**Background**
Contract sprayers and larger farms treat fields that are too wet, steep or small for a tractor. They need a folding, battery-powered crop-spraying quadcopter that two people can carry from a pickup, fill and fly. We are a drone maker with our own casting, moulding and assembly shops.

**Goals**
- Carry a working load of 16 kg (16 L) of spray, at a take-off mass of 40 kg at most.
- Spray up to 8 L/min, with a drop size that can be changed in flight.
- Hover for at least 6 minutes with the full load on one battery.
- Full thrust of at least 1.6 times the loaded weight.
- Fold by hand, without tools and with the propellers on, to a floor area of 1,400 x 650 mm.
- Let tank and battery be lifted out without tools.
- See obstacles ahead, and follow the height of the crop.

**Constraints**
- Volume: 8,400 a year. It is a middle-priced machine, so cost matters, but not ahead of field life.
- It must take our existing field battery: 93 mm long, 156 mm wide and 219 mm high, 6 kg, 14 cells, 20 Ah, 51.8 V nominal and 58.8 V full. The battery has a keying groove in its front face, a latch pocket in its rear face, and leads that leave at the top.
- A single action by hand must cut all power.
- It must survive a fully loaded landing at 1 m/s on hard ground.
- It works in sun, dust, rain and its own spray mist, and is washed down daily.
- Our moulding shop cannot run carbon-filled plastics. Our blow-moulding machine cannot vary the wall along a shot.

The designer's answer:

**What 40 kg asks of four rotors**

Loaded, each rotor holds 40 × 9.81 / 4 = 98 N. The hovering load sets the battery current, and the folded size limits the propeller, so I settle the diameter first. I choose 950 mm. Hover then takes 3.9 N m a rotor, and I budget 128 A for the whole aircraft while spraying. With 80 % of the pack used, that gives 20 × 0.8 × 60 / 128 = 7.5 minutes. A 700 mm propeller needs about 36 % more rotor power, draws some 167 A and lasts under 6 minutes. An 1,100 mm one needs arms some 120 mm longer to keep the circles apart, which pushes the folded length past 1.5 m.

The rotors stand on a rectangle of 956 x 1,130 mm. Fore and aft, that leaves 6 mm between the propeller circles, too little for flexing blades at one level. I set the front arms 50 mm below the rear ones.

**Where the arms go when folded**

Folding the arms down fails at once: the front joint is 328 mm above the ground, and the rotor sits 493 mm out from it. So the arms fold flat along the flanks, the rear pair forward and then the front pair back. All four lie on lines 192 mm from the middle, and the 50 mm step carries one over the other. Under a loosened lock collar only 50 − 26 − 20 = 4 mm remains, so the hinge pins lean 2°, which lifts the rear arm and lowers the front one as they fold. Acetal clips on the side beams hold the folded tubes.

At peak the motor lifts 185 N, which puts 185 × 0.493 = 91 N m on the joint. A side lever would clamp the joint at one point only, and leave much of that moment to the pin and its ears. I use a union nut instead: an M48 x 1.5 collar that surrounds the knuckle and pulls on a shoulder of the arm's root. It comes off its thread in just over seven turns and slides out along the tube. Bushes run loose on the pin, so the collar carries the flight load. The arm is a bought carbon tube, 40 mm outside and 36 inside. Its section modulus is 2,160 mm³, so the bending stress at the root's flange is 185 × 464 / 2,160 = 40 MPa.

**A frame around a tank**

The load must not shift the balance as it drains, so the tank hangs through the middle of the frame. Its contents sit about 10 mm ahead of the rotors' centre, which moves the aircraft's balance by 16 × 10 / 40 = 4 mm. The battery goes behind it, and avionics, pumps and radars go in front. Stacking the battery on the tank would be shorter, but then the tank comes out only after the battery.

Two side beams and two cross beams, extruded aluminium boxes of 25 x 40 x 2 mm, join four corner castings. A welded frame would need straightening and boring afterwards. At 8,400 a year each corner earns its own die, and one casting holds beam spigots, hinge seat, leg bosses and cover threads. Beams are bonded and bolted in. The hinge sockets sit in bored seats, because those set the arms' direction.

The tank is blow-moulded HDPE, nominally 2.5 mm thick, and holds about 18 L to the brim. Its shoulders rest on rubber pads on the side beams, its chamfers locate it between the corners, and a turn-button under each beam holds it down. To remove it, shut the tap, pull the hoses and the level switch's plug, give each button a quarter turn and lift.

**Motor and blade**

The motor is a direct-drive outrunner, rated 4.2 N m and 7.6 N m at peak, on two 6001 bearings. A gearbox would allow a smaller motor, but adds wear and noise in dust. The bell is cast as a fan that draws air past the windings. The controller lies on a heat-conducting pad on the motor mount, under a cast housing.

Folding blades have to be glass-filled nylon here. I estimate 130 g a blade. At 3,500 rpm, with its mass about 0.20 m out, it pulls 0.130 × 367² × 0.203 = 3.6 kN. A plain nylon eye would be worked too hard at its bore, so a 4 mm aluminium strap is moulded into eye and shank. Even if the whole pull reached the strap's narrowest section, across the first two of its three keying holes, it would average 3,600 / (9.4 × 4) = 96 MPa. A thrown blade could kill, so the keying must hold even if the primer's bond fails. The nylon in a single 6 mm hole would then bear 3,600 / (6 × 4) = 150 MPa. Three holes bring that to 50, and the shear to 3,600 / (6 × 28) = 21, where damp nylon of this kind stands about 100 in tension. To cover the strap, the shank is still 10.5 mm thick 34 mm out from the pivot. An O-ring in the root keeps each blade where it is put.

**Making drops**

Pressure nozzles tie drop size to flow. Spinning discs separate the two, so I hang a 76 mm disc under each rear arm, about 300 mm below the blades. Each has its own diaphragm pump, rated 5 L/min, and its own flow meter. At 4 L/min and 16,000 rpm a disc needs 0.067 kg/s × 64 m/s × 0.038 m = 0.16 N m, against 0.17 rated. At 20,000 rpm it would need 0.20, so the finest drops are for lower flows. Air drag and bearing friction come on top, so even 16,000 rpm at full flow isn't shown: a bench run must prove it, or the disc needs a stronger motor. The stalks swing up for stowing. A friction stack holds them, and a ball catch keeps them hanging.

**Legs, covers and wiring**

Each landing hoop is one 22 x 1.5 mm aluminium tube in 6063, bent soft and then aged to T6. The powder-coating oven alone would leave it too weak. A cross bar between the front legs carries the two radars and the compass, away from the main leads. Canopy, tail cover and nose tray are moulded in ASA for the sun.

The battery's leads end in one anti-spark plug, rated 200 A and 400 A at peak, against 128 A in hover and 326 A at peak. Two copper bars in a gasketed box feed the arms. Wires and spray hoses run inside the beams and tubes, with loose turns in each tube as slack for folding. The hub board is potted. Each arm and each of the flight controller's two leads has a socket that takes no other plug; the two pumps share a kind of their own.

**Building and servicing**

The frame is built first, then clips, cradle and latch. Each arm is built on the bench, pushed into its corner and screwed. Bus box, avionics deck, nose, legs, radars, covers, tank, atomizers and propellers follow. For service, an arm draws off once its leads, its screw and, at the rear, its spray hose are undone and the corner is warmed to release the retaining compound.

**Check against the brief**

- Load and take-off mass: missed. The budget is 24.0 kg empty with battery, but my parts list comes to about 24.3, and I estimate 0.8 more for wires and hoses, so 16 kg of spray makes 41.1. Either 1.1 kg comes out or the fill stops at 14.9 kg. The arm tubes, at only 40 MPa, can give up less than 0.2 kg in walls of 1.5 mm. The rest, with whatever the changes below add, must come out of the castings, of which the four corners alone weigh 1.9 kg. The castings' strength, and the tubes' stiffness and their grip in the clamps, have to be worked out.
- 8 L/min: the pumps are rated 10 L/min together; to be tested with hoses and valves.
- Drop size in flight: met by disc speed; how fast the discs can turn at full flow is still open, as said above.
- 6 minutes: met by calculation at 7.5; to be flown.
- Thrust: 4 × 185 / 392 = 1.9 by the motors' peak rating; to be measured on a part-empty battery, whose voltage sags. The pack's data must also show that its protection board passes 128 A steadily and 326 A at peak; I don't have them yet.
- Folded size: met, about 1,250 x 570 mm over blades and atomizers, within 1,400 x 650.
- Carried by two: met, at 25.1 / 2 = 12.6 kg each with the battery in and the tank empty.
- Tank and battery without tools: met.
- Obstacles and crop height: a forward and a downward radar are fitted; to be tested.
- One action to cut all power: met, by pulling the battery's plug with a thumb on its catch.
- Landing at 1 m/s: I estimate 129 MPa in the hoop against a yield of 170 when aged; to be tested.
- Battery fit: met in size, as the keyed cradle is 94 mm long inside and at least 157 wide, for a pack of 93 x 156. The places of its key and latch hook have to be checked against a real pack.
- Weather and wash-down: to be tested.
- Field life: missed, as long as one corner of the tank comes out too thin.
- Price: not costed; parts, dies and assembly have to be priced before release.

Some weak spots remain. A hand-tight collar preloads the joint by less than 1 kN, so even in loaded hover (98 × 0.493 = 48 N m) the faces try to part on the underside and the thread takes the pull; wear there needs a cycling test. Nothing senses an open collar, and someone leaning on an unlocked arm can yield the hinge casting locally. The ears of socket and root must be thickened to bear that load, by an amount still to be worked out. A switch at each joint must keep the motors from starting until its collar is fully home. That need is missed: the switch's place, its seal and its lead to the hub board have to be worked out. The model below has neither these switches, nor the thicker ears, nor the blunter tank corner, nor the lighter castings and tubes, and it cannot be released without them. The blade strap needs pull tests, both with its primer's bond and without it. They must be done on warm, damp blades, held under load and repeated as in many starts, because my sums leave out heat, creep, notches and fatigue; if the keying gives, strap and shank must grow. Flutter margin also needs a whirl test. With a constant parison I expect the tank to thin to about 0.6 mm at one shoulder corner. That is too thin for field life; a machine that varies its die gap would cure it. Ours cannot, so that corner must be blunted until trial shots show a sound wall, at the cost of some of the tank's spare 2 L.

design.py (build123d, millimetres) builds the pieces and their assembly, and ends with product, the parts list, where each made piece names the folder of its shop programs. Its other words: bodies: what moves as one, the first standing still; joins: how the copies of a body hold; joints: a tree, each at 0 in the pose drawn; stops: copies that meet at the end of a range; followers: pushed along until they touch; cables: drawn only; order: each copy with the way it comes from, and how far; show: about six seconds of the product at work; limbs: a latch, tab or flap that bends as part of its piece; carries: the load of its use; yearly: how many are made in a year; spec: the ratings, loads, sizes and flows of such a product; drives: what moves each axis; tools: tool points with their payload; balances: it walks, flies, swims or balances. Part 1 of 5:

FILE: design.py
"""Folding crop-spraying quadcopter with two centrifugal atomizers. The nose points to -x, the aircraft's right is +y."""
import functools
import math
from collections import namedtuple

from build123d import *

# Rotors and arms
ROTOR_X, ROTOR_Y = 478, 565
FRONT, REAR, LEFT, RIGHT = -1, 1, -1, 1
ARM_Z = {FRONT: 328, REAR: 378}
ARMS = [(FRONT, RIGHT), (REAR, LEFT), (FRONT, LEFT), (REAR, RIGHT)]  # the first two rotors turn anticlockwise
ARM_SWEEP = 52.5
ARM_REACH = 535  # corner face to rotor axis
TUBE_D, TUBE_BORE = 40, 36
TUBE_END = 37  # beyond the rotor axis

# Fold hinge; x is measured from the joint faces
JOINT = 42  # corner face to joint faces
FOLD = 180 - ARM_SWEEP
PIN_OFFSET, PIN_D, PIN_LENGTH, PIN_PLAY = 11, 8, 28, 0.03  # the pin slips into the socket's ears on retaining compound, and the shut collar covers both its ends
PIN_LEAN = 2  # lifts the rear arm over the front one as they fold
KNUCKLE_R = 9
OUTER_EARS, INNER_EARS = (9.5, 15), (3.5, 9)
HINGE_BORE = 35.2
SHANK_D, SHANK_LENGTH, CABLE_BORE = 36, 26, 28
LOCK_D, LOCK_PITCH, SOCKET_THREAD, COLLAR_THREAD_END = 48, 1.5, (-37, -23), -21  # ISO metric M48 x 1.5 on the fixed socket, greased, with spare turns at both ends
NOSE_D, SOCKET_NOSE, SOCKET_BORE = 46.1, 22, 29.6  # both halves pass the thread's core
LOCK_SHOULDER, ROOT_NECK_D = 12, 41.4  # the collar is a union nut: it pulls on this shoulder of the root, and so presses the joint faces together
ROOT_FLANGE, SPIGOT_LENGTH, SPIGOT_SCREW = 29, 44, 52
COLLAR_D, COLLAR_NECK_D = 52, 48
COLLAR_FROM, COLLAR_STEP, COLLAR_BEAD, COLLAR_TO = -34, 14, 25, 30
COLLAR_NECK_BORE, COLLAR_TRAVEL = 41.5, 66
LOCK_RING, RING_X, RING_FLOOR, RING_GROOVE = (41, 2), 26.3, 22.3, 2.65  # an O-ring in the collar's neck, squeezed by a fifth, keeps it from turning and the grit out
STOP_RING = (39, 2)  # stretched over the tube, it ends the loosened collar's travel short of the clip
BUSH_D, BUSH_BORE, BUSH_LENGTH = 10, 8.1, 5  # loose on the pin, so that the collar and not the ears carries the arm in flight
PRESS = 0.03  # under the size of a pin or bush

# Mouldings and castings
INSIDE_R, ROOT_R = 1.2, 0.6  # inside corners between walls, and at the roots of ribs and bosses
SHUT_OFF = 4  # lean of the edges at which a tool's halves shut on each other

# Centre frame
BEAM_W, BEAM_H, BEAM_WALL = 25, 40, 2
BEAM_Y, BEAM_SLOPE, BEAM_END = 119.5, 10, 95
BEAM_Z = (ARM_Z[FRONT] + ARM_Z[REAR]) / 2
BEAM_BOLTS, BEAM_BOLT_DROP = (69, 85), 10.5
CROSS_X, CROSS_END, CROSS_BOLTS = {FRONT: 230.5, REAR: 239.5}, 72, (49, 63)
CORNER_H, CORNER_WALL, CORNER_FACE, CORNER_INSIDE, CORNER_RIB = 56, 3, 56, 88, 176
CORNER_STOP = {FRONT: 192, REAR: 188}  # x + y of the slanted faces that locate the tank by its chamfers
SEAT_D, SEAT_STOCK, SPOT_D, CHEEK = SHANK_D + 0.04, 0.6, 48, 4.2  # the hinge socket's bored seat and spot face, and the side spigot's walls
CORNER_NOSE = {FRONT: (229, 119), REAR: (237, 121)}
CORNER_PANEL, PANEL_DEPTH = (28, -20, 10), 1.5  # sunk in each corner's flank: its width, bottom and top
SPIGOT_PLAY, SIDE_SPIGOT, CROSS_SPIGOT, CHANNEL_REACH = 0.2, 35, 31, 6
SOCKET_SCREW = 14  # behind the corner face
CLIP_X, CLIP_W, CLIP_PITCH, CLIP_FOOT, CLIP_RISE = {FRONT: -41, REAR: 41}, 18, 28, 15, 22
CLIP_FLANGE, CLIP_WEB = 2.4, 2  # walls of the clip's cored stem
CLIP_SEAT, CLIP_JAW, CLIP_MOUTH, CLIP_NECK = 20.4, 4.8, 33, 6  # the jaws hold a folded arm against over 6 N m, and yield to a hand at the motor
RIVET_HOLE, RIVET_HEAD, RIVET_LENGTH = 6, 0.5, 7.5  # M4 rivet nuts in the beams

# Landing gear
LEG_D, LEG_WALL, LEG_BEND = 22, 1.5, 40
LEG_RAKE, LEG_SPLAY, HOOP_YAW, TRACK = 19, 10, 1, 316
LEG_X = {FRONT: -199, REAR: 224}
KNEE_RISE, TOE_X, ARCH_X, ARCH_RISE = 71, -247, (-122, -46, 96, 174), 81
FOOT_D, FOOT_BORE, FOOT_LENGTH, FOOT_X = 32, LEG_D - 0.6, 77, (-179, 234)
LEG_SOCKET_D, LEG_SOCKET_LENGTH, LEG_SEAT, LEG_BOLT = 29, 44, 11, 31
LEG_FLANGE, LEG_SCREWS, LEG_BORE = 7, 22, 22.23  # the 7/8 inch bore takes the drawn tube with its coat
BAR_D, BAR_Z, BAR_SET_BACK = 16, 175, 16
TEE_D, TEE_H, TEE_REACH, TEE_GAP, TEE_LUG, TEE_BOSS = 27.5, 36, 40, 0.4, 4.4, 9.5
RADAR_TILT, RADAR_FACE, RADAR_FOOT, RADAR_SCREWS = 12, 14, 31, 16
BRACKET_W, FORWARD_RADAR_AT, DOWN_RADAR_AT = 50, 22, 6

# Motor pod; z is measured from the arm's axis, x outward from the rotor's
SLEEVE_R, SLIT = 23, 2
MOUNT_X, RAIL_X, RAIL_DEPTH, RAIL_CLEAR, RAIL_R = (-40, 47), (-32, 30), 36, 0.2, 4.5
SADDLE_W, SADDLE_Z, WING_Z = 36, 24, (16, 20)  # the controller lies on the saddle, and the housing stands on the wings
CLAMP_X, CLAMP_Z, LUG_Y = (-21, -1, 19), -28, 7
TUBE_SCREWS = [(x, k) for x in (-32, -6) for k in (1, -1)]  # their ends pin the mount to the tube, and so set the rotor upright
POD_X, POD_W, POD_Z, POD_WALL, POD_ROOF = (-78, 44), 58, (WING_Z[1], 42), 2.6, 3
HOOD_X, HOOD_Z, HOOD_GROOVES = -53, 53, 9
POD_SCREWS, POD_BOSS = [(x, k * 24.6) for x in (-22, 22) for k in (1, -1)], 8.4  # upright, from under the wings: each carries some 220 N of lift and hub moment
FLUTE_Y, FLUTE_D, FLUTE_END = 25, 8, 11  # a flute in the sleeve lets each of them pass
ESC_X, ESC_W, ESC_Z, ESC_PAD = (-38, 39), 38, (24.8, 36), 1  # on a heat-conducting pad
ESC_SCREWS, ESC_EAR, ESC_HOLE = (-17.5, 17.5), 5, 4.2  # it hangs under the housing's roof, in holes that let the motor's plug set its place
ESC_PLUG, ESC_SOCKET = (9, 26), (6, 22)  # length and width of the harness's plug, and of its nose
WIRE_HOLE_X, WIRE_HOLE_D, HOSE_HOLE_D = -61, 19, 17
PHASE_X, PHASES, PHASE_PIN, PHASE_PLUG = -30, (-8, 0, 8), 5.5, (11, 27)  # the controller is pushed on the motor's plug on the bench, and then screwed tight
PHASE_FLANGE, PHASE_SEAL = 1.5, (1, 0.75)  # the seal round each pin, as sold and squeezed
MOTOR_PIPS, PIP_D = (-23.5, 23.5), 4  # they centre and clock the motor on the housing
MOTOR_D, BASE_R, RING_Z, RING_WALL, BELL_Z, PAD_Z = 98, 47, (47, 69), 1.6, 74, 78
VANES, VANE_T, VANE_FROM, VANE_H, VANE_POST, BELL_T = 18, 1.8, 24, 2.2, 6, 2  # the bell is a fan: it draws air up past the windings, and throws it out between the posts under its rim
VENT_R, VENT_SIZE = 41, (5, 9.5)  # as many inlets in the base
MOTOR_SCREWS = 15  # four M4 on a 30 mm square
STATOR_D, STATOR_BORE, STATOR_Z, SLOTS, POLES = 90, 36, (48, 67), 36, 42
SHAFT_D, BEARING_D, BEARING_W, BEARING_GAP, SHAFT_HEAD = 12, 28, 8, 8, 18  # bearings 6001
HUB_Z, HUB_W, POSTS, PIVOT, PLATE_Z, PIVOT_SEAT = (82, 99), 26, 14, 34, 102, 105
EYE_D, ROOT_H, PIVOT_D, EYE_BORE, BLADE_WASHER = 30, 15.7, 12, 12.25, 0.5  # the eye has no pockets: at full thrust a blade pulls 3.6 kN, and the nylon bears under 50 MPa
DAMPER, DAMPER_GROOVE = (16, 2), 1.3  # an O-ring in the blade's root, squeezed by a fifth, keeps it where it is put
STRAP_Z, STRAP_T, STRAP_D, STRAP_W, STRAP_KEY, KEY_D = -1.7, 4, 26, 20, 23, 6  # an aluminium strap is moulded into eye and shank, bonded by a primer and keyed through three holes
KEY_HOLES = [(18.5, 5.5), (18.5, -5.5), (27, 0)]  # should the bond fail, the nylon in them bears 50 MPa
STRAP_PIN, STRAP_PIN_D = 12, 3.5  # in the mould it sits on the bore's core and on this stepped pin
GATE_FLAT = 14.7  # from the pivot: a thick gate at the eye packs the root, and is cut off on this flat
BLADE_Z = HUB_Z[0] + BLADE_WASHER + ROOT_H / 2
# radius, leading edge, trailing edge, thickness, pitch angle, rise
BLADE = [(36, 14, -14, 15, 0, 0), (52, 14, -14, 13.5, 3, 0), (68, 15, -16.5, 10.5, 6, 0), (85, 18, -23, 7, 11, 0), (115, 25, -35, 5.4, 14, 1), (146, 30, -47, 5.3, 14, 1), (175, 31, -43, 5.3, 14, 1),
         (215, 28, -37, 5.3, 13, 1), (280, 25, -30, 5.3, 11, 1), (350, 21, -24, 4.7, 10, 1), (420, 17, -19, 3.3, 8, 1), (453, 15, -17, 2.5, 7, 1), (464, 12, -15.4, 2.2, 7, 1), (475, 8, -13, 1.9, 7, 1)]
NACA, BLADE_EDGE, SHANK_END = (1.4845, -0.63, -1.758, 1.4215, -0.518), 0.5, 115
ROTOR_POSE = 2.7
DOME_D, DOME_X, DOME_SPIGOT, DOME_SCREW, DOME_TAB, FLUTE_PITCH = 44, 60, 9, 42.5, 38, 6

# Atomizer; y is measured from the arm's axis toward the tail
STALK_W, STALK_Y, STALK_WALL, STALK_HEAD, STALK_END, STALK_SCREW = 20, (30, 46), 3, 25, -142, -130
HANGER_W, HANGER_FACE, HANGER_Z, HANGER_LUG, HANGER_SCREWS = 38, 27.5, -27, 12, 14
STALK_SWING, STOP_D, STOP_LENGTH, STALK_LUG = 94.5, 5, 16, (-62, -76)  # the stalk hangs against a pin, and swings up until its lug meets the mount
STALK_SLEEVE, STALK_FLOOR, SLIP_WASHER = (8, 12), 3.7, (16, 8.4, 1.6)  # the bolt seats on a sleeve
DISC_SPRING, SPRING_PAIRS = (16, 8.2, 0.9, 1.05), 2  # in series, each 0.2 under its free height, they press the stalk on a hard washer, so that it stays where it is set
STALK_PLUNGER, CATCH_Z, CATCH_GAP, CATCH_DEPTH = (8, 16, 4.5, 1.5), -26, 0.5, 0.8  # diameter, length, ball and stroke: hanging, a notch in the stalk takes the ball, which holds 1.7 N m more
SPRAY_Y = sum(STALK_Y) / 2
SPRAY_D, SPRAY_Z, SPRAY_MOUTH, SPRAY_WALL = 50, (-198, -144), -120, 2
DUCT_Y, DUCT_D, DUCT_TOP, VALVE_H, LID_H, LID_MOUTH = 32, 15, -186, 26, 6, 30
LID_SCREWS, LID_BOSS, LID_STOP = [(-27, 0), (0, 27), (27, 0), (-11, -DUCT_Y), (11, -DUCT_Y)], 8.6, 5.2  # three round the rim and one each side of the duct; a collar round each sets the gasket's squeeze
LID_HOLE, LID_GASKET, LID_SEAL, SPRAY_DRAFT = 3.3, 1.5, 1.15, 1.3
SPRAY_MOTOR_D, SPRAY_MOTOR_H, SPRAY_MOTOR_SCREWS, SPRAY_SHAFT = 42, 50, 17, 6
SPRAY_LEAD_Y, SPRAY_LEAD_HOLE = -16, 7
DISC_D, DISC_Z, DISC_TEETH = 76, (-218, -208), 24

# Tank: each facet is its outward normal and a point on it, for the right half
TANK_WALL, TANK_EDGE, TANK_BLEND, TANK_BACK, NECK_X = 2.5, 11, 5, 116, 5
TANK_SEAT = 4  # rubber between beam and shoulder
SHOULDER_Z = BEAM_Z + (BEAM_H / 2 + TANK_SEAT) / math.cos(math.radians(BEAM_SLOPE))
SHOULDERS = [((0, 1, 0), (0, 157, 0)), ((-1, 0, 0), (-137, 0, 0)), ((1, 0, 0), (TANK_BACK, 0, 0)), ((-1, 0, 40), (NECK_X, 0, 489)), ((1, 0, 20), (NECK_X, 0, 489)),
             ((0, 4, 5), (0, 157, 427)), ((-2, 0, 3), (-137, 0, 462)), ((-6, 5, 0), (-92, 157, 0)), ((-7, 7, 6), (-89, 157, 420)), ((1, 1.2, 0), (72, 157, 0)),
             ((1, 0, 1), (TANK_BACK, 0, 456)), ((0, 0, -1), (0, 0, 362)), ((math.tan(math.radians(BEAM_SLOPE)), 0, -1), (0, 0, SHOULDER_Z))]
BELLY = [((0, 1, 0), (0, 100, 0)), ((-1, 0, 0), (-133, 0, 0)), ((1, 0, 0), (108, 0, 0)), ((0, 0, 1), (0, 0, 430)), ((-1, 1, 0), (-90, 100, 0)), ((1, 1, 0), (86, 100, 0)),
         ((0, 0, -1), (0, 0, 103)), ((0, 1, -3.3), (0, 100, 120)), ((1, 0, -1.5), (108, 0, 164)), ((-1, 0, -3.6), (-133, 0, 127))]
GRIP = [((0, 1, 0.3), (0, 56, 470)), ((0, 0, -1), (0, 0, 459)), ((1, 0, -0.4), (-102, 0, 470))]
PANEL = [((0, -1, 0), (0, 95, 0)), ((0, -1, -1), (0, 100, 236)), ((2, -2, -1), (46, 100, 236)), ((1, -1, 0), (66, 100, 0)), ((0, -1, 1), (0, 100, 335))]
PANEL_STEP = [((0, -1, 0), (0, 91, 0)), ((0, -1, -1), (0, 95, 247)), ((1, -1, 0), (18, 95, 0)), ((0, -1, 1), (0, 95, 334))]
KEEPER_X, KEEPER_W, KEEPER_T, KEEPER_TIP, KEEPER_GAP = -42, 24, 4.3, 83, 1  # the tank's latch: a turn-button under each side beam, in a groove of the tank
KEEPER_TURN, KEEPER_PIVOT, KEEPER_PLAY, KEEPER_LUG, KEEPER_WING = 90, 6, 0.2, 4, (16, 9)  # it turns on a shoulder screw, and its lug meets the beam at both ends
KEEPER_PLUNGER, CLICK_R, CLICK_D = (4, 5, 3, 0.9), 8.5, 2.5  # a ball clicks into a hole of the beam, shut and open
LEDGE_Z = BEAM_Z - (BEAM_H / 2 + KEEPER_PLAY + KEEPER_T + KEEPER_GAP) / math.cos(math.radians(BEAM_SLOPE))
GROOVE = [((0, -1, 0), (0, 80, 0)), ((math.tan(math.radians(BEAM_SLOPE)), 0, -1), (0, 0, LEDGE_Z)), ((1, -0.2, 0), (0, 80, 0)), ((0.03, -0.3, 1), (0, 80, 337))]
NECK_Y, NECK_Z, NECK_LEAN, NECK_D, NECK_H, NECK_ROOT = 73, 489, 11, 90, 30, 40
LUG_R, LUG_SQUARE, LUG_Z, DETENT = 49, 39, 17, 0.6  # four bayonet lugs on the neck's diagonals, and the hump that each rides over
CAP_D, CAP_H, CAP_WALL, CAP_TURN, CAP_PLAY = 105, 27, 2.5, 45, 0.6
CAP_STOP, WINDOW_LEAN = 22, 3  # from the cap's middle to the blunt end of each ledge's stop; lean of the windows' shut-off faces
OUTLET_X, OUTLET_Y, OUTLET_Z, OUTLET_D = -25, 0, 103, 30  # an M30 x 1.5 spigot is spin-welded to the floor's moulded side, 12 clear of the pinch-off
UNION_FLANGE, UNION_PILOT, UNION_BORE, UNION_LENGTH = (36, 3), 24, 20, 14
STRAINER_FLANGE, STRAINER_BOSS, BASKET_H = (28, 2.5), (17, 4), 42  # the strainer draws out downward once the ring nut is undone by hand
TAP_AT, TAP_D, TAP_SOCKETS = (-17, 0, -17), 13, -50  # the shut-off tap in the outlet elbow, and where the hoses end
SEAT_X, VENT_D = (-58, 45), 8
LEVEL_FROM, LEVEL_D = 22, 12  # the level switch sits in the sloping floor, this far from its front edge, and lifts out within the tank's outline

# Battery and its cradle
PACK_X, PACK_W, PACK_Z = (121, 214), 156, (246, 465)
CRADLE_WALL, CRADLE_STEP, CRADLE_SLOTS, CRADLE_WINDOW = 2.5, 172, (130, 144, 158), (181, 207)
CRADLE_SKIRT = 4  # the slotted walls reach below the floor
CRADLE_SCREWS = ((128, 95), (166, 95))
KEY_Y, KEY_W, KEY_REACH = 40, 3, 3.5  # a rib in the cradle lets the pack in one way round
LATCH_X, LATCH_W, LATCH_T, LATCH_SCREWS = 220, 30, 3, 9  # a leaf under the rear beam; it hooks through the cradle into the pack
HOOK_Z, HOOK_REACH, HOOK_GAP = (301, 309), 4, 0.6
PLUG_AT, PLUG_SCREWS, PLUG_BOOT, PLUG_TOP, LEAD_OUTLET = (210, -116), 23, 39, 56, (176, -86)
BUS_X, BUS_Z, BUS_SCREWS, BAR_SCREWS, CARRIER_SCREWS = (229.5, 249.5), 405, (-18, 0, 18), 9, 30  # the terminals lie open in a sealed box
CUP_X, CUP_Y, CUP_TOP, CUP_WALL, BUS_BOSS, INSERT_D = (222.5, 256.5), 41, 430.5, 1.8, 7, 4
BUS_POST, BUS_WASHER, CLINCH_HOLE = (12, 5.3, 14), (11, 5.3, 1.2), 6.4  # screw, spring washer, lugs, post, bar and clinch nut: no plastic is clamped
BUS_LID_T, BUS_LID_SCREWS, BUS_FOAM, SEAL_T, SEAL_GRIP, SEAL_EDGE = 2.4, 17, (2, 1.3), 4, 0.5, 0.3  # the lid's foam as cut and squeezed; a rubber plate at each end grips the leads
MAIN_D, FEED_D, HUB_LEAD_D = 6.5, 4.5, 2.5  # silicone leads of 10, 6 and 1.5 square mm
LUGS = {MAIN_D: (11, 1.2, 7.8, 16), FEED_D: (10, 1, 6.4, 15), HUB_LEAD_D: (10, 0.8, 4, 13)}  # DIN 46234 M5 ring lugs: ring, tongue, barrel in its shrink sleeve, and reach
FUSE_AT, FUSE_D, FUSE_LENGTH = (205, 90), 10, 34  # the hub's fuse hangs in its lead, laced to the arms' feeds

# Covers. A canopy row is x, then y and z of ridge, channel, shoulder, flare and edge
COVER_WALL, CANOPY_BLEND = 2.4, 8
CANOPY = [(-112, (0, 463), (45, 450), (65, 456), (118, 396), (176, 362)), (-145, (0, 453), (47, 439), (68, 444), (118, 391), (176, 357)),
          (-180, (0, 440), (50, 423), (74, 425), (118, 381), (176, 346)), (-218, (0, 420), (54, 402), (83, 399), (119, 371), (176, 332)),
          (-252, (0, 398), (58, 380), (89, 373), (120, 357), (176, 320)), (-290, (0, 367), (60, 355), (91, 339), (121, 322), (176, 297)),
          (-328, (0, 322), (60, 319), (92, 303), (122, 289), (176, 270))]
CANOPY_PLAN = [(-320, 53), (-250, 131), (-184, 132), (-120, 168)]
CANOPY_BACK = [(-113, 175), (-116, 137), (-140, 106)]
CANOPY_RIM = [(-319, 300), (-291, 328), (-250, 341), (-184, 355), (-118, 357)]
CANOPY_SCREWS = [(-304, 53, 305), (-234, 109, 356), (-144, 130, 356)]
TRAY_Z, TRAY_FLOOR_END, TRAY_GAP = (257, 357), -223, 0.2
TRAY_PLANS = [(-313, 56), (-238, 128), (-184, 128)], [(-325, 50), (-252, 130), (-184, 131)]
TRAY_SCREW = (-CROSS_X[FRONT], 86)
CAMERA_Z, CAMERA_W, CAMERA_H, LAMP_Y = 269, 92, 30, 31
TAIL_TOP = [((1, 0, 16), (118, 0, 447)), ((0, 1, 2), (0, 168, 414))]
TAIL_PLAN = [(118, 126), (127, 170), (172, 143), (232, 131), (263, 111)]
TAIL_RIM = [(132, 406), (168, 414), (263, 408)]
TAIL_SCREWS = [(130, 136, 406), (240, 84, 406)]

# Avionics and pumps under the canopy
DECK_X, DECK_Z, DECK_T, DECK_W, DECK_DROP, DECK_LIP = (-245, -141), 356, 3, 148, 68, 16
DECK_EARS = (-241, -152, 99)
DECK_SCREWS = ((-160, 93), (-CROSS_X[FRONT], 86))
BOARD_W, BOARD_H, BOARD_T, BOARD_R, BOARD_Z, BOARD_HOLES = 140, 64, 1.6, 3, 321, (65, 22)
STANDOFF, STANDOFF_HOLE = 8, 4.2
HUB_WALL, HUB_GAP, HUB_RIM = 2, 1, 9.6  # the board is potted in a tray, and its sealed sockets stand out
SURGE_AT, SURGE_BODY, SURGE_H = (55, 4), (9.4, 6.4), 2.5  # the surge diode, in an SMC case
PUMP_FUSES, FUSE_WELL = [(42, 4), (-56, 4)], (7, 12)  # each pump's fuse sits in a holder, in a well that a bung closes
PUMP_X, PUMP_Y, PUMP_H, PUMP_SCREWS = -178, 40, 104, 22
# centre, size
MODULES = {"Flight controller": ((-172, 0), (56, 44, 24)), "RTK receiver": ((-224, 25), (36, 40, 16)), "Radio receiver": ((-224, -25), (36, 40, 16))}
GEL_D, GEL_H, GEL_PADS = 12, 8, (20, 14)  # the flight controller floats on four gel pads
COMPASS, COMPASS_AT = (26, 24, 10), 27  # on the radars' bracket, far from motors and main leads
PORT_Z, METER_LENGTH, METER_PORT = -92, 36, 30
# The hub board's sockets: y, height from its middle, housing and poles. The supply, the pumps, each of the four arms and each of the flight controller's two leads have a housing that takes no other plug;
# the four-pole JST JWPF all have 12 V and ground on the same pins
SOCKETS = {"supply": (62, -8, "M12", 4), "controller bus": (8, -9.5, "JWPF", 8), "controller outputs": (-8, -9.5, "M12", 8), "right receiver": (23.5, -9.5, "JWPF", 4), "left receiver": (-23.5, -9.5, "JWPF", 6),
           "rear right": (37, -9.5, "M8", 6), "rear left": (-37, -9.5, "M8", 8), "front right": (49, -9.5, "M8", 4), "front left": (-49, -9.5, "M8", 5),
           "right meter": (52, -24, "JWPF", 4), "left meter": (-52, -24, "JWPF", 4), "right pump": (38, -24, "M8", 3), "left pump": (-38, -24, "M8", 3),
           "camera": (25, -24, "JWPF", 4), "level switch": (-25, -24, "JWPF", 4), "forward radar": (12.5, -24, "JWPF", 4), "terrain radar": (-12.5, -24, "JWPF", 4)}
SOCKET_BODY, ROUND_BODY = {4: (8.5, 11.1), 6: (12.9, 9.9), 8: (12.6, 11.9)}, {"M8": 9, "M12": 13}


# Features that the pieces are built from
UP, DOWN, OUT, IN = Vector(0, 0, 1), Vector(0, 0, -1), Vector(1, 0, 0), Vector(-1, 0, 0)
SIDE = Vector(0, 1, 0)
CUT, KEEP = Mode.SUBTRACT, Mode.INTERSECT
PITCH = {3: 0.5, 4: 0.7, 5: 0.8, 6: 1, 8: 1.25, 10: 1, 30: 1.5}
Drilled = namedtuple("Drilled", "at along d depth tap tap_depth ream countersink", defaults=(0, 0, 0, 0))


def tan(degrees):
    return math.tan(math.radians(degrees))


def sin(degrees):
    return math.sin(math.radians(degrees))


def cos(degrees):
    return math.cos(math.radians(degrees))


def both(half):
    """A whole outline from its +y half."""
    return half + [(x, -y) for x, y in reversed(half) if y]


def box_points(x0, x1, y0, y1):
    return [(x0, y0), (x1, y0), (x1, y1), (x0, y1)]


def centred(x, y, wide, high):
    return box_points(x - wide / 2, x + wide / 2, y - high / 2, y + high / 2)


def inset(points, by):
    """The outline with every side moved inward."""
    area = sum(a[0] * b[1] - a[1] * b[0] for a, b in zip(points, points[1:] + points[:1]))
    moved = []
    for a, b, c in zip(points[-1:] + points, points, points[1:] + points[:1]):
        u, v = (UP.cross(Vector(q) - Vector(p)).normalized() * math.copysign(1, area) for p, q in ((a, b), (b, c)))
        corner = Vector(b) + (u + v) * (by / (1 + u.dot(v)))
        moved.append((corner.X, corner.Y))
    return moved


def ring(points, z, r=0):
    wire = Wire.make_polygon([(x, y, z) for x, y in points])
    return wire.fillet_2d(r, wire.vertices()) if r else wire


def blended(corners, back):
    """A closed outline whose corners are blended from `back` before to `back` after them."""
    toward = lambda p, q: p + (q - p).normalized() * back
    edges = []
    for a, b, c in zip(corners[-1:] + corners, corners, corners[1:] + corners[:1]):
        edges += [Edge.make_bezier(toward(b, a), b, toward(b, c)), Edge.make_line(toward(b, c), toward(c, b))]
    return Wire(edges)


def prism(points, z0, z1, draft=0, r=0, plane=Plane.XY):
    """The outline at z0, carried to z1; it narrows by the draft."""
    if not draft:
        return plane * Solid.extrude(Face(ring(points, z0, r)), UP * (z1 - z0))
    return plane * Solid.make_loft([ring(points, z0, r), ring(inset(points, abs(z1 - z0) * tan(draft)), z1, r)], ruled=True)


def slab(points, z0, z1, draft=0, r=0, plane=Plane.XY, mode=Mode.ADD):
    add(prism(points, z0, z1, draft, r, plane), mode=mode)


def pocket(points, z0, z1, draft, r, floor_r, plane=Plane.XY):
    """The room in a pocket that is open at z1; its floor, at z0, is rounded into the walls."""
    room = prism(points, z0, z1, draft, r)
    return plane * room.fillet(floor_r, room.faces().sort_by(Axis.Z)[0 if z0 < z1 else -1].edges())


def rod(at, way, d, length, draft=0):
    """A cylinder that starts at `at` with diameter d; it narrows by the draft."""
    plane = Plane(at, z_dir=way)
    return Solid.make_cone(d / 2, d / 2 - length * tan(draft), length, plane) if draft else Solid.make_cylinder(d / 2, length, plane)


def peg(at, way, d, length, draft=0, mode=Mode.ADD):
    add(rod(at, way, d, length, draft), mode=mode)


def revolved(profile, at=(0, 0, 0), way=UP):
    """(radius, height) points, revolved about an axis."""
    section = Face(Wire.make_polygon([(r, 0, z) for r, z in dict.fromkeys(profile)]))
    return Plane(at, z_dir=way) * Solid.revolve(section, 360, Axis.Z)


def turned(profile, at=(0, 0, 0), way=UP, mode=Mode.ADD):
    add(revolved(profile, at, way), mode=mode)


def faceted(facets, by=0, r=0):
    """The convex body inside the facets and their mirror images, shrunk by `by`, its edges rounded to r."""
    body = Solid.make_box(1400, 1400, 1400, Plane((-700, -700, -400)))
    for normal, point in facets:
        for side in (1, -1) if normal[1] else (1,):
            n = Vector(normal[0], normal[1] * side, normal[2]).normalized()
            body = body.split(Plane(Vector(point[0], point[1] * side, point[2]) - n * (by + r), z_dir=n), Keep.BOTTOM).solid()
    return body.offset_3d([], r, kind=Kind.ARC) if r else body


def creases(part, where, inside=False):
    """The outside or inside edges at which two faces meet at an angle, and whose middle lies `where`."""
    normals = {}
    for face in part.faces():
        for edge in face.edges().filter_by(lambda edge: where(edge @ 0.5)):
            normals.setdefault(edge, []).append(face.normal_at(edge @ 0.5))
    return [edge for edge, ways in normals.items() if ways[0].get_angle(ways[-1]) > 20 and part.is_inside(edge @ 0.5 + (ways[0] - ways[-1]) * 0.05) == inside]


def under(profile):
    """All that lies below a line of (x, z) points."""
    return prism([(-700, profile[0][1]), *profile, (700, profile[-1][1]), (700, 0), (-700, 0)], -400, 400, plane=Plane.XZ)


def tapped(at, along, size, depth, through=False):
    pitch = PITCH[size]
    return Drilled(Vector(at), Vector(along), round(size - pitch, 1), depth + pitch * (3.6 if through else 2), size, depth + 2 * pitch * through)


def drilled(holes):
    cuts = []
    for hole in holes:
        r = hole.d / 2
        wide = (hole.tap or hole.ream) / 2
        wide_depth = hole.tap_depth or hole.depth
        mouth = [(wide, -0.3), (wide, wide_depth), (r, wide_depth)] if wide else [(r, -0.3)]
        if hole.countersink:
            mouth = [(hole.countersink / 2 + 0.3, -0.3), (mouth[0][0], hole.countersink / 2 - mouth[0][0]), *mouth[1:]]
        cuts.append(revolved([(0, -0.3), *mouth, (r, hole.depth), (0, hole.depth + r / tan(59))], hole.at, hole.along))
    add(cuts, mode=CUT)


def facing(at, way):
    """The place of a screw whose head looks that way."""
    return Plane(at, z_dir=way).location


# Places of the arms
def pod_place(end, side):
    return Location((end * ROTOR_X, side * ROTOR_Y, ARM_Z[end]), (0, 0, side * (90 - end * (90 - ARM_SWEEP))))


def hinge_place(end, side):
    """At the joint faces: x out along the arm, y toward the flank, z along the pin."""
    return pod_place(end, side) * Pos(JOINT - ARM_REACH, 0, 0) * Rot(X=90 - 90 * end * side + side * PIN_LEAN)


def spot(place, *point):
    return (place * Pos(*point)).position


def way_of(place, *way):
    return spot(place, *way) - place.position


def hoop_plane(side):
    return Plane(Location((0, side * TRACK / 2, FOOT_D / 2), (0, 0, side * HOOP_YAW)) * Rot(X=90 + side * LEG_SPLAY))


def leg_top(end):
    """Where a leg's axis meets its corner, in the hoop's plane."""
    return Vector(LEG_X[end], (ARM_Z[end] - CORNER_H / 2 - FOOT_D / 2) / cos(LEG_SPLAY))


def leg_way(end):
    return Vector(-end * sin(LEG_RAKE), cos(LEG_RAKE))


def leg_place(end, side):
    """At the top of a leg: z up along it, y square to the hoop."""
    return hoop_plane(side).location * Plane(leg_top(end), x_dir=leg_way(end).cross(UP) * end, z_dir=leg_way(end)).location


def tee_place(side):
    """On a front leg at the cross bar: z up along the leg, x toward the other leg."""
    leg = Plane(leg_place(FRONT, side))
    at = leg.origin + leg.z_dir * ((BAR_Z - leg.origin.Z) / leg.z_dir.Z)
    return Plane(at, x_dir=SIDE * -side + leg.z_dir * (side * leg.z_dir.Y), z_dir=leg.z_dir).location


TEE_RISE = math.degrees(math.asin(-way_of(leg_place(FRONT, RIGHT), 0, 0, 1).Y))
BRANCH = Vector(cos(TEE_RISE), 0, sin(TEE_RISE))
BAR_HALF = tee_place(RIGHT).position.Y
RADAR_PLACE = Location((tee_place(RIGHT).position.X, 0, BAR_Z), (0, RADAR_TILT, 0))
BEAM_PLANE = Plane((0, 0, BEAM_Z), x_dir=(cos(BEAM_SLOPE), 0, sin(BEAM_SLOPE)), z_dir=(-sin(BEAM_SLOPE), 0, cos(BEAM_SLOPE)))
NECK = Plane((NECK_X, NECK_Y, NECK_Z), x_dir=OUT, z_dir=(0, sin(NECK_LEAN), cos(NECK_LEAN)))
FOLDED_Y = spot(hinge_place(REAR, RIGHT), 0, PIN_OFFSET, 0).Y + PIN_OFFSET


# Centre frame
def beam_bolts(end):
    """The screws through a side beam's outer wall into a spigot, as (x, z) in the beam."""
    return [(end * x, -BEAM_BOLT_DROP) for x in BEAM_BOLTS]


def clip_place(end, side):
    """On the beam's outer face: y away from the beam, z toward the fork's offset."""
    x = CLIP_X[end]
    return Plane((x, side * (BEAM_Y + BEAM_W / 2), BEAM_Z + x * tan(BEAM_SLOPE)), x_dir=OUT * (end * side), z_dir=UP * end).location


def side_beam_holes():
    bolts = [Drilled(Vector(x, BEAM_W / 2, z), -SIDE, 5.5, BEAM_W + 1) for end in ARM_Z for x, z in beam_bolts(end)]
    clips = [BEAM_PLANE.to_local_coords(spot(clip_place(end, RIGHT), k * CLIP_PITCH / 2, 0, 0)) for end in ARM_Z for k in (-1, 1)]
    clicks = [(CLICK_R * cos(turn), CLICK_R * sin(turn), CLICK_D) for turn in range(0, 360, KEEPER_TURN)]
    keeper = [Drilled(Vector(KEEPER_X + x, y, -BEAM_H / 2), UP, d, BEAM_WALL + 1) for x, y, d in [(0, 0, RIVET_HOLE), *clicks]]
    return bolts + keeper + [Drilled(Vector(p.X, BEAM_W / 2, p.Z), -SIDE, RIVET_HOLE, BEAM_W + 1) for p in clips]


SIDE_BEAM_HALF, CROSS_BEAM_HALF = (BEAM_END - 0.2) / cos(BEAM_SLOPE), CROSS_END - 0.1


def box_section(plane, half):
    with BuildSketch(plane) as section:
        RectangleRounded(BEAM_W, BEAM_H, BEAM_WALL + 0.5)
        RectangleRounded(BEAM_W - 2 * BEAM_WALL, BEAM_H - 2 * BEAM_WALL, 0.5, mode=CUT)
    extrude(section.sketch, half, both=True)


def make_side_beam():
    with BuildPart() as beam:
        box_section(Plane.YZ, SIDE_BEAM_HALF + BEAM_H)
        for end in ARM_Z:
            split(bisect_by=Plane((end * SIDE_BEAM_HALF, 0, 0), z_dir=Vector(cos(BEAM_SLOPE), 0, -sin(BEAM_SLOPE)) * end), keep=Keep.BOTTOM)
        drilled(side_beam_holes())
    return beam.part


def cross_beam_holes():
    bolts = [Drilled(Vector(0, side * y, BEAM_H / 2), DOWN, 5.5, BEAM_H + 1) for side in (-1, 1) for y in CROSS_BOLTS]
    return bolts + [Drilled(Vector(0, side * y, up * BEAM_H / 2), DOWN * up, RIVET_HOLE, BEAM_WALL + 1) for side in (-1, 1) for y, up in ((CARRIER_SCREWS, 1), (LATCH_SCREWS, -1))]


def make_cross_beam():
    with BuildPart() as beam:
        box_section(Plane.XZ, CROSS_BEAM_HALF)
        drilled(cross_beam_holes())
    return beam.part


def corner_face(end, side):
    """Middle of the face that takes the hinge socket, and the way the arm points; z = 0 at the arm."""
    at = spot(pod_place(end, side), -ARM_REACH, 0, 0)
    return Vector(at.X, at.Y, 0), way_of(pod_place(end, side), 1, 0, 0)


def leg_screws(end, side):
    top = leg_place(end, side).position
    return [(top.X + k * LEG_SCREWS * cos(HOOP_YAW), top.Y + k * side * LEG_SCREWS * sin(HOOP_YAW)) for k in (-1, 1)]


def corner_taps(end, side):
    """M4 holes for covers, deck, cradle and power socket: x, y and the face that they open to."""
    if end == FRONT:
        taps = [(x, y, 1) for x, y, _ in CANOPY_SCREWS[1:]] + [(x, y, 1) for x, y in DECK_SCREWS] + [(*TRAY_SCREW, -1)]
    else:
        taps = [(x, y, 1) for x, y, _ in TAIL_SCREWS] + [(x, y, -1) for x, y in CRADLE_SCREWS]
        taps += [(PLUG_AT[0] + k * PLUG_SCREWS, -PLUG_AT[1], 1) for k in (-1, 1) if side == LEFT]
    return [(x, side * y, face) for x, y, face in taps]


def socket_hole(end, side):
    """For the screw that clocks the hinge socket and keeps it in."""
    face, arm = corner_face(end, side)
    lean = way_of(hinge_place(end, side), 0, 0, end * side)
    return Drilled(face - arm * SOCKET_SCREW - lean * (CORNER_H / 2 - 0.05), lean, 4.5, 11.5, countersink=9)


def corner_holes(end, side):
    holes = [tapped((x, y, up * CORNER_H / 2), DOWN * up, 4, 8.5) for x, y, up in corner_taps(end, side)] + [socket_hole(end, side)]
    for x, z in beam_bolts(end):
        holes.append(tapped(corner_beam(end).from_local_coords((x, side * (BEAM_Y + BEAM_W / 2 - BEAM_WALL - SPIGOT_PLAY), z)), SIDE * -side, 5, 15.5))
    return holes + [Drilled(Vector(end * CROSS_X[end], side * y, CORNER_WALL / 2), DOWN, 5.2, CORNER_WALL + 1) for y in CROSS_BOLTS]


def corner_nose(end):
    """The outermost facet, square to the arm."""
    (x, y), outside = CORNER_NOSE[end], CROSS_X[end] + BEAM_W / 2
    return [(x, y), (outside, y - (outside - x) / tan(ARM_SWEEP))]


def socket_core(end, side):
    """The hinge socket's seat as cast, with stock for boring."""
    face, arm = corner_face(end, side)
    return rod(face - arm * (SHANK_LENGTH + 1.5), arm, SEAT_D - 2, SHANK_LENGTH + 3.5, -1.2)


def corner_panel(end):
    """The sunk panel in the right corner's flank, carried on outward across the arm."""
    arm, (wide, low, high) = corner_face(end, RIGHT)[1], CORNER_PANEL
    a, b = (Vector(end * x, y) for x, y in corner_plan(end)[0][1:3])
    across, outward = UP.cross(arm) * end, UP.cross(b - a).normalized() * end
    plane = Plane((a + b) / 2, x_dir=UP.cross(across), z_dir=across)
    return prism(box_points(-wide / 2, wide / 2, low, high), -8, 120, -1.5, 3, plane).split(Plane(a - outward * PANEL_DEPTH, z_dir=outward), Keep.TOP).solid()


def corner_beam(end):
    return Plane(BEAM_PLANE.origin - UP * ARM_Z[end], BEAM_PLANE.x_dir, BEAM_PLANE.z_dir)


def channel_ends(end):
    """The two leaning ends of the cable way; each looks into it."""
    return [Plane((end * x, 0, 0), z_dir=(end * way * cos(SHUT_OFF), 0, sin(SHUT_OFF))) for x, way in ((BEAM_END - SIDE_SPIGOT, 1), (BEAM_END + CHANNEL_REACH, -1))]


def corner_channel(end):
    """The cable way through the side beam's spigot, open at the top; a rib crosses its floor at each bolt."""
    wall = BEAM_WALL + SPIGOT_PLAY + CHEEK
    plan = box_points(end * (BEAM_END - SIDE_SPIGOT - 5), end * (BEAM_END + CHANNEL_REACH + 2), BEAM_Y - BEAM_W / 2 + wall, BEAM_Y + BEAM_W / 2 - wall)
    way = prism(plan, -CORNER_H / 2 - 4, CORNER_H / 2 + 5, -1)
    for limit in (corner_beam(end).offset(wall - BEAM_H / 2), *channel_ends(end)):
        way = way.split(limit, Keep.TOP).solid()
    bolts = [corner_beam(end).from_local_coords((x, 0, z)) for x, z in beam_bolts(end)]
    return (way - [prism(box_points(p.X - 4.1, p.X + 4.1, 0, 200), p.Z + 5, p.Z - 12, -1.2) for p in bolts]).solid()


def tied_boss(at, d, cells):
    """A boss through the whole height of a corner, joined by a rib to each wall that it nearly touches."""
    at, half = Vector(at), CORNER_H / 2
    parts = [revolved([(0, -half), (d / 2 - 0.4, -half), (d / 2, 0), (d / 2 - 0.4, half), (0, half)], at)]
    feet = {tuple(round(v, 1) for v in wall.closest_points(at)[0]) for cell in cells for wall in ring(cell, 0).edges()}
    for foot in map(Vector, sorted(feet)):
        if d / 2 - 1 < (foot - at).length < d / 2 + 4:
            across = UP.cross(foot - at).normalized() * (0.43 * d)
            parts += [prism([(p.X, p.Y) for p in (at - across, foot - across, foot + across, at + across)], 0, way * half, 1.2) for way in (1, -1)]
    return parts


def corner_plan(end):
    """A corner's outline, and the cells between the middles of its walls; x counts from the aircraft's middle.

    The walls make triangles, so that each bends only in its own plane: both cheeks of the side spigot run straight on to the seat,
    the seat lies between two walls of the full height, and diagonals lead on to the cross spigot."""
    face, arm = corner_face(REAR, RIGHT)
    by_seat = lambda back, across: tuple(face - arm * back + arm.cross(DOWN) * across)[:2]
    x0, x1, y0, y1 = CROSS_X[end] - BEAM_W / 2, CROSS_X[end] + BEAM_W / 2, BEAM_Y - BEAM_W / 2, BEAM_Y + BEAM_W / 2
    outline = [(BEAM_END, CORNER_STOP[end] - BEAM_END), (BEAM_END, y1), *(by_seat(-SEAT_STOCK, k * CORNER_FACE / 2) for k in (1, -1)), *corner_nose(end), (x1, CROSS_END), (x0, CROSS_END),
               (x0 - 4, CORNER_INSIDE), (CORNER_STOP[end] - CORNER_INSIDE, CORNER_INSIDE)]
    stop, outer, _, nose, tip, outside, root_out, root_in, knee, stop_end = inset(outline, 2)
    cheek, inside = SHANK_D / 2 + 3.2, knee[1]
    inner, outer = (stop[0], y0 + 4.3), (outer[0], y1 - 4)
    flank_front, nose_front, flank_back, nose_back = by_seat(2 - SEAT_STOCK, cheek), by_seat(2 - SEAT_STOCK, -cheek), by_seat(SHANK_LENGTH + 2, cheek), by_seat(SHANK_LENGTH + 4, -cheek)
    foot = (nose_back[0] - (nose_back[1] - inside) / tan(ARM_SWEEP), inside)
    rib, rib_foot, brace = (CORNER_RIB, nose[1]), (CORNER_RIB, inside), (CORNER_RIB, nose[1] - 7)
    heel = [knee] if end == FRONT else [knee, (knee[0] - 9, inside)]  # at the rear the brace lands short of the knee, and so passes beside the middle of the leg's boss
    return outline, [[inner, outer, flank_back, flank_front, nose_front, nose_back], [(outer[0] + 1, outer[1] + 3), by_seat(-14, cheek), flank_back], [stop, inner, nose_back, foot, stop_end],
                     [foot, nose_front, rib, rib_foot], [rib_foot, brace, heel[-1]], [brace, rib, tip, *heel], [knee, tip, outside, *((x, CROSS_END + 0.7) for x, _ in (root_out, root_in))]]

@functools.cache
def corner_casting(end):
    """Right-hand node as cast: a truss of walls parted at the arm's height, with the hinge socket's seat and a spigot for each beam."""
    face, arm = corner_face(end, RIGHT)
    x0, x1 = CROSS_X[end] - BEAM_W / 2, CROSS_X[end] + BEAM_W / 2
    y0, y1 = BEAM_Y - BEAM_W / 2, BEAM_Y + BEAM_W / 2
    at_end = lambda points: [(end * x, y) for x, y in points]
    outline, cells = corner_plan(end)
    cells = [at_end(cell) for cell in cells]
    half, grip, ways = CORNER_H / 2, BEAM_WALL + SPIGOT_PLAY, (1, -1)
    beam, tall = corner_beam(end), BEAM_H / 2 - grip
    sizes = {(x, -y): 8.8 for x, y, _ in corner_taps(end, LEFT)} | dict(zip(leg_screws(end, RIGHT), (13.5, 11.5)))
    bosses = [tied_boss(at, d, cells) for at, d in sizes.items()]
    mouth, throat = channel_ends(end)
    with BuildPart() as side_spigot:
        add([prism(at_end(box_points(BEAM_END - SIDE_SPIGOT, BEAM_END + 2, y0 + grip, y1 - grip)), 0, way * 40, 1, 1) for way in ways])
        slab(box_points(-150, 150, -150, 150), -tall, tall, plane=beam, mode=KEEP)
        split(bisect_by=mouth, keep=Keep.TOP)
    with BuildPart() as pockets:
        over, beneath, *others = [prism(inset(cell, 2), 0, way * (half + 1), -1, 1.5) for cell in cells for way in ways]
        add([over, beneath.split(throat, Keep.BOTTOM), *others])
        add([part for boss in bosses for part in boss], mode=CUT)
        slab(at_end(box_points(CORNER_RIB, 300, 0, 200)), -CORNER_WALL / 2, CORNER_WALL / 2, mode=CUT)
    with BuildPart() as seat:
        peg(face - arm, -arm, SHANK_D + 9, SHANK_LENGTH + 1)
        for way in ways:
            split(bisect_by=Plane(face - arm * SHANK_LENGTH, z_dir=UP * (way * tan(1.2)) - arm), keep=Keep.BOTTOM)
    with BuildPart() as corner:
        add([prism(at_end(outline), 0, way * half, 1, 2) for way in ways] + [side_spigot.part] + [boss[0] for boss in bosses]
            + [prism(at_end(box_points(x0 + grip, x1 - grip, CROSS_END - CROSS_SPIGOT, CROSS_END + 2)), 0, way * tall, 1, 1) for way in ways])
        add([pockets.part, corner_channel(end), corner_panel(end)], mode=CUT)
        if end == REAR:  # room for the tank's shoulder
            low = lambda x: (x, beam.origin.Z + x * tan(BEAM_SLOPE) + BEAM_H / 2 + 1.5)
            slab([low(BEAM_END - 1), low(TANK_BACK + 2), (TANK_BACK + 5, half + 1), (BEAM_END - 1, half + 1)], 0, -200, plane=Plane.XZ, mode=CUT)
        add([seat.part, rod(face - arm * SOCKET_SCREW, DOWN, 12.5, half, 1)])
        add([revolved([(0, -30), (3.4, -30), (2.7, 0), (3.4, 30), (0, 30)], at) for at in leg_screws(end, RIGHT)] + [socket_core(end, RIGHT), rod(socket_hole(end, RIGHT).at - UP, UP, 3.8, 7, 3)]
            + [rod((end * CROSS_X[end], y, way * CORNER_WALL / 2), UP * way, 10.6, tall, -1.5) for y in CROSS_BOLTS for way in ways], mode=CUT)
    return corner.part


def make_corner(end, side, cast=False):
    face, arm = corner_face(end, side)
    with BuildPart() as corner:
        add(corner_casting(end) if side == RIGHT else corner_casting(end).mirror(Plane.XZ))
        if not cast:
            turned([(0, -2), (SPOT_D / 2, -2), (SPOT_D / 2, 0), (SEAT_D / 2, 0), (SEAT_D / 2, SHANK_LENGTH + 1), (0, SHANK_LENGTH + 1)], face, -arm, CUT)
            drilled(corner_holes(end, side))
    return corner.part


CLIP_Y = FOLDED_Y + CLIP_SEAT - TUBE_D / 2 - 0.15 - BEAM_Y - BEAM_W / 2


def make_arm_clip():
    """Its two jaws snap round a folded arm; the same piece serves upside down at the front."""
    y, z = CLIP_Y, CLIP_RISE
    body = [(0.8, -14), (y - CLIP_SEAT + 2, z - CLIP_NECK + 2), (y - CLIP_SEAT + 2, z + CLIP_NECK + 2), (0.8, 14)]
    throat = math.sqrt(CLIP_SEAT ** 2 - CLIP_MOUTH ** 2 / 4)
    from_throat = lambda k, *points: [(y + throat + u, z + k * (CLIP_MOUTH / 2 + v)) for u, v in points]
    with BuildPart() as clip:
        for way in (1, -1):
            slab(box_points(0, 3, -CLIP_FOOT, CLIP_FOOT), 0, way * (CLIP_PITCH / 2 + 5), 0.5, plane=Plane.YZ)
            slab(body, 0, way * CLIP_W / 2, 1, plane=Plane.YZ)
            add(pocket(inset(body, CLIP_FLANGE), way * CLIP_WEB / 2, way * CLIP_W, -1, 1.5, CLIP_WEB / 2, Plane.YZ), mode=CUT)
            peg((0, y, z), OUT * way, 2 * (CLIP_SEAT + CLIP_JAW), CLIP_W / 2, 1)
            for k in (1, -1):
                slab(from_throat(k, (-4, -2), (11.5, 3), (8.3, 8.7), (-4, 2)), 0, way * CLIP_W / 2, 1, plane=Plane.YZ)
        for way in (1, -1):
            peg((0, y, z), OUT * way, 2 * CLIP_SEAT, CLIP_W, -1, CUT)
            slab(from_throat(1, (-4, -2.2), (20, 11)) + from_throat(-1, (20, 11), (-4, -2.2)), 0, way * CLIP_W, -1, plane=Plane.YZ, mode=CUT)
        fillet(creases(clip.part, lambda at: at.Y > y / 2 and abs(abs(at.X) - CLIP_W / 4) < 0.5, inside=True), ROOT_R)  # the jaws' roots and lips
        for way in (1, -1):
            peg((way * CLIP_PITCH / 2, -1, 0), SIDE, 4.5, 5, mode=CUT)
            slab(box_points(-1, 4, -2.25, 2.25), way * CLIP_PITCH / 2, way * CLIP_PITCH, -1, plane=Plane.YZ, mode=CUT)
            slab(box_points(-1, RIVET_HEAD, -3.8, 3.8), way * (CLIP_PITCH / 2 - 3.8), way * CLIP_PITCH, plane=Plane.YZ, mode=CUT)
    return clip.part


# Landing gear
def hoop_corners():
    """Corners of a hoop's centre line, front to rear."""
    down = lambda end, height: leg_top(end) - leg_way(end) * ((leg_top(end).Y - height) / cos(LEG_RAKE))
    arch = [Vector(x, rise) for x, rise in zip(ARCH_X, (0, ARCH_RISE, ARCH_RISE, 0))]
    return [leg_top(FRONT) - leg_way(FRONT) * LEG_SEAT, down(FRONT, KNEE_RISE), Vector(TOE_X, 0), *arch, down(REAR, 0), leg_top(REAR) - leg_way(REAR) * LEG_SEAT]


def hoop_holes():
    return [Drilled(leg_top(end) - leg_way(end) * LEG_BOLT + UP * (LEG_D / 2), DOWN, 5.5, LEG_D + 1) for end in ARM_Z]


def make_landing_hoop():
    corners = hoop_corners()
    with BuildPart() as hoop:
        with BuildLine() as path:
            FilletPolyline(*corners, radius=LEG_BEND)
        with BuildSketch(Plane(corners[0], z_dir=corners[1] - corners[0])):
            Circle(LEG_D / 2)
            Circle(LEG_D / 2 - LEG_WALL, mode=CUT)
        sweep(path=path.line)
        drilled(hoop_holes())
    return hoop.part


def make_foot_sleeve():
    with BuildPart() as foot:
        with BuildSketch(Plane.YZ):
            Circle(FOOT_D / 2)
            Circle(FOOT_BORE / 2, mode=CUT)
        extrude(amount=FOOT_LENGTH / 2, both=True)
    return foot.part


def leg_flange(side):
    """The underside of the rear corner as a leg socket sees it. The socket of one side also serves at the front of the other."""
    leg = leg_place(REAR, side)
    return Plane(leg.inverse() * Location(leg.position, (0, 0, side * HOOP_YAW)))


def leg_socket_holes(side):
    flange = leg_flange(side)
    screws = [tapped(flange.x_dir * (k * LEG_SCREWS), -flange.z_dir, 5, LEG_FLANGE, through=True) for k in (-1, 1)]
    return screws + [Drilled(Vector(0, LEG_SOCKET_D / 2 + 1, -LEG_BOLT), -SIDE, 5.5, LEG_SOCKET_D + 2),
                     Drilled(DOWN * LEG_SOCKET_LENGTH, UP, LEG_D, LEG_SOCKET_LENGTH - LEG_SEAT, ream=LEG_BORE, countersink=LEG_D + 1.5)]


def make_leg_socket(side, cast=False):
    flange = leg_flange(side)
    tip = (LEG_SCREWS + 7.5) * cos(LEG_RAKE)
    with BuildPart() as socket:
        slab(both([(-tip, 5.5), (-7, 16.4), (7, 16.4), (tip, 5.5)]), 12, -24, 1.5, 3)
        split(bisect_by=flange.offset(-LEG_FLANGE), keep=Keep.TOP)
        peg((0, 0, 0), DOWN, LEG_SOCKET_D + 0.8, LEG_SOCKET_LENGTH, 1)
        slab(box_points(-5, 5, -LEG_SOCKET_D / 2 - 0.6, LEG_SOCKET_D / 2 + 0.6), 0, -LEG_SOCKET_LENGTH, 0.8, 1)
        split(bisect_by=flange, keep=Keep.BOTTOM)
        peg((0, 0, -LEG_SEAT), DOWN, LEG_D - 2.6, LEG_SOCKET_LENGTH, -1.6, CUT)
        peg((0, 0, -LEG_SEAT), UP, LEG_D - 4, 2 * LEG_SEAT, -2, CUT)
        if not cast:
            drilled(leg_socket_holes(side))
    return socket.part


TEE_SCREWS = [BRANCH * 21 + BRANCH.cross(SIDE) * (k * 15.5) for k in (1, -1)]


def tee_bores():
    return [rod(DOWN * TEE_H, UP, LEG_D, 2 * TEE_H), rod((0, 0, 0), BRANCH, BAR_D, TEE_REACH + 5)]


def make_leg_tee(way):
    """One of the two shells that clamp the cross bar to a leg; the screws cut their thread in the second."""
    high, low = TEE_SCREWS
    web = [(8, -16), (low.X + 4, low.Z - 6), (low.X + 8, 0), (high.X + 4, high.Z + 6), (8, 17)]
    with BuildPart() as tee:
        peg(DOWN * (TEE_H / 2), UP, TEE_D, TEE_H)
        peg((0, 0, 0), BRANCH, BAR_D + 5.5, TEE_REACH)
        for normal, far in ((UP, TEE_H / 2), (DOWN, TEE_H / 2), (BRANCH, TEE_REACH)):
            split(bisect_by=Plane(normal * far, z_dir=normal + SIDE * (way * tan(1))), keep=Keep.BOTTOM)
        slab(web, 0, -way * TEE_LUG, 1, 3, Plane.XZ)
        if way < 0:
            add([rod(at, -SIDE, 7.6, TEE_BOSS, 1) for at in TEE_SCREWS])
        split(bisect_by=Plane(SIDE * (way * TEE_GAP), z_dir=SIDE * way), keep=Keep.TOP)
        add(tee_bores(), mode=CUT)
        add([rod(at, SIDE * way, 3.8 if way > 0 else 3.05, TEE_BOSS + 1, 0.6 * (way < 0)) for at in TEE_SCREWS], mode=CUT)
    return tee.part


def make_cross_bar():
    with BuildPart() as bar:
        with BuildSketch(Plane.XZ):
            Circle(BAR_D / 2)
            Circle(BAR_D / 2 - LEG_WALL, mode=CUT)
        extrude(amount=BAR_HALF - BAR_SET_BACK, both=True)
    return bar.part


def radar_bracket_section():
    with BuildSketch(Plane.XZ) as section:
        Circle(BAR_D / 2 + 3.5)
        Polygon(*box_points(-RADAR_FACE, 3.5 - RADAR_FACE, -RADAR_FOOT, 40), align=None)
        Polygon(*box_points(-RADAR_FACE, 32, -RADAR_FOOT, 3.5 - RADAR_FOOT), align=None)
        Polygon(*box_points(0, 21, -6, 5), align=None)
        Circle(BAR_D / 2 + 0.03, mode=CUT)
    return section.sketch


def radar_bracket_holes():
    holes = []
    for y in (-RADAR_SCREWS, RADAR_SCREWS):
        holes += [Drilled(Vector(-RADAR_FACE, y, FORWARD_RADAR_AT), OUT, 3.4, 4), Drilled(Vector(27, y, -RADAR_FOOT), UP, 3.4, 4),
                  Drilled(Vector(16, y, 5), DOWN, 4.5, 4.2), tapped((16, y, 5), DOWN, 4, 11, through=True)]
    return holes


def make_radar_bracket():
    with BuildPart() as bracket:
        extrude(radar_bracket_section(), BRACKET_W / 2, both=True)
        slab(box_points(0, 30, -BRACKET_W, BRACKET_W), -SLIT / 2, SLIT / 2, mode=CUT)
        drilled(radar_bracket_holes())
    return bracket.part


# Fold hinge
def hinge_relief(way):
    """From the pin along the face that is cut back, so that the arm can fold."""
    return Vector(way * sin(FOLD / 2 + 0.5), cos(FOLD / 2 + 0.5)) * 40


def hinge_nose(way, length, ears, other_ears):
    """Cuts half of the knuckle joint, from the joint faces back along way * x: a tube with two ears, relieved so that the arm can fold."""
    back = OUT * way
    with BuildPart() as cuts:
        peg(back * -12, back, HINGE_BORE + 1.2, length + 8, 1.5)
        peg(back * (length - 4), back, CABLE_BORE, 4.5)
        relief = hinge_relief(way)
        slab([(0, -30), (0, PIN_OFFSET), (relief.X, PIN_OFFSET + relief.Y), (-way * 20, 40), (-way * 20, -30)], -30, 30)
        slab(box_points(10, 30, -ears[0] - 1, ears[0] + 1), way * 14.5, -way, -1, plane=Plane.YZ)
        for k in (1, -1):
            peg((0, PIN_OFFSET, k * (other_ears[0] - 0.3)), UP * k, 2 * KNUCKLE_R + 1, other_ears[1] - other_ears[0] + 0.6)
        for k in (1, -1):
            with BuildPart(mode=CUT):
                peg((0, PIN_OFFSET, -30), UP, 2 * KNUCKLE_R, 60)
                slab([(0, PIN_OFFSET), (0, PIN_OFFSET - KNUCKLE_R), (way * 40, PIN_OFFSET - KNUCKLE_R - 1), (relief.X, PIN_OFFSET + relief.Y)], -30, 30)
                slab(box_points(0, 30, k * (ears[0] + 0.15), k * (ears[1] - 0.15)), -way * 10, way * 40, -1, plane=Plane.YZ, mode=KEEP)
    add(cuts.part, mode=CUT)


def socket_holes():
    top = OUTER_EARS[1]
    return [Drilled(Vector(0, PIN_OFFSET, top), DOWN, PIN_D - 0.2, 2 * top + 2, ream=PIN_D + PIN_PLAY),
            *(tapped((-JOINT - SOCKET_SCREW, 0, k * SHANK_D / 2), DOWN * k, 4, 4, through=True) for k in (1, -1))]


def socket_profile():
    r, tip, nose, thread, (start, end) = SHANK_D / 2, -JOINT - SHANK_LENGTH, NOSE_D / 2, LOCK_D / 2, SOCKET_THREAD
    return [(r - 1, tip), (r, tip + 1), (r, -JOINT), (nose - 0.5, -JOINT), (nose, 0.5 - JOINT), (nose, start - 2), (thread, start), (thread, end), (nose, end + 1), (nose, KNUCKLE_R)]


def make_hinge_socket(stock=0):
    tip, profile = -JOINT - SHANK_LENGTH, socket_profile()
    if stock:
        profile = [(SHANK_D / 2 + stock, tip), (SHANK_D / 2 + 2 * stock, -JOINT - stock), (LOCK_D / 2 + 1.2 * stock, -JOINT - stock), (LOCK_D / 2 + 0.6 * stock, SOCKET_THREAD[1]),
                   (NOSE_D / 2 + 1.8 * stock, SOCKET_THREAD[1] + 1), (NOSE_D / 2 + 0.6 * stock, KNUCKLE_R)]
    with BuildPart() as socket:
        turned([(0, tip), *profile, (0, KNUCKLE_R)], way=OUT)
        hinge_nose(-1, SOCKET_NOSE, (OUTER_EARS[0], 30), INNER_EARS)
        peg((2 - SOCKET_NOSE, 0, 0), IN, SOCKET_BORE, -tip, -0.8, CUT)
        for k in (1, -1):
            slab(box_points(PIN_OFFSET - KNUCKLE_R - 0.6, 30, k * OUTER_EARS[1], k * 30), -KNUCKLE_R, 12, -1, plane=Plane.YZ, mode=CUT)
            slab(box_points(PIN_OFFSET - 5, 30, k * (OUTER_EARS[1] + 1.2), k * 30), 2 - SOCKET_NOSE, 0, -1, plane=Plane.YZ, mode=CUT)
        if not stock:
            drilled(socket_holes())
    return socket.part


def root_holes():
    top = INNER_EARS[1]
    return [Drilled(Vector(0, PIN_OFFSET, top), DOWN, BUSH_D - 0.3, 2 * top + 2, ream=BUSH_D - PRESS),
            *(tapped((SPIGOT_SCREW, 0, k * TUBE_BORE / 2), DOWN * k, 3, 4, through=True) for k in (1, -1))]
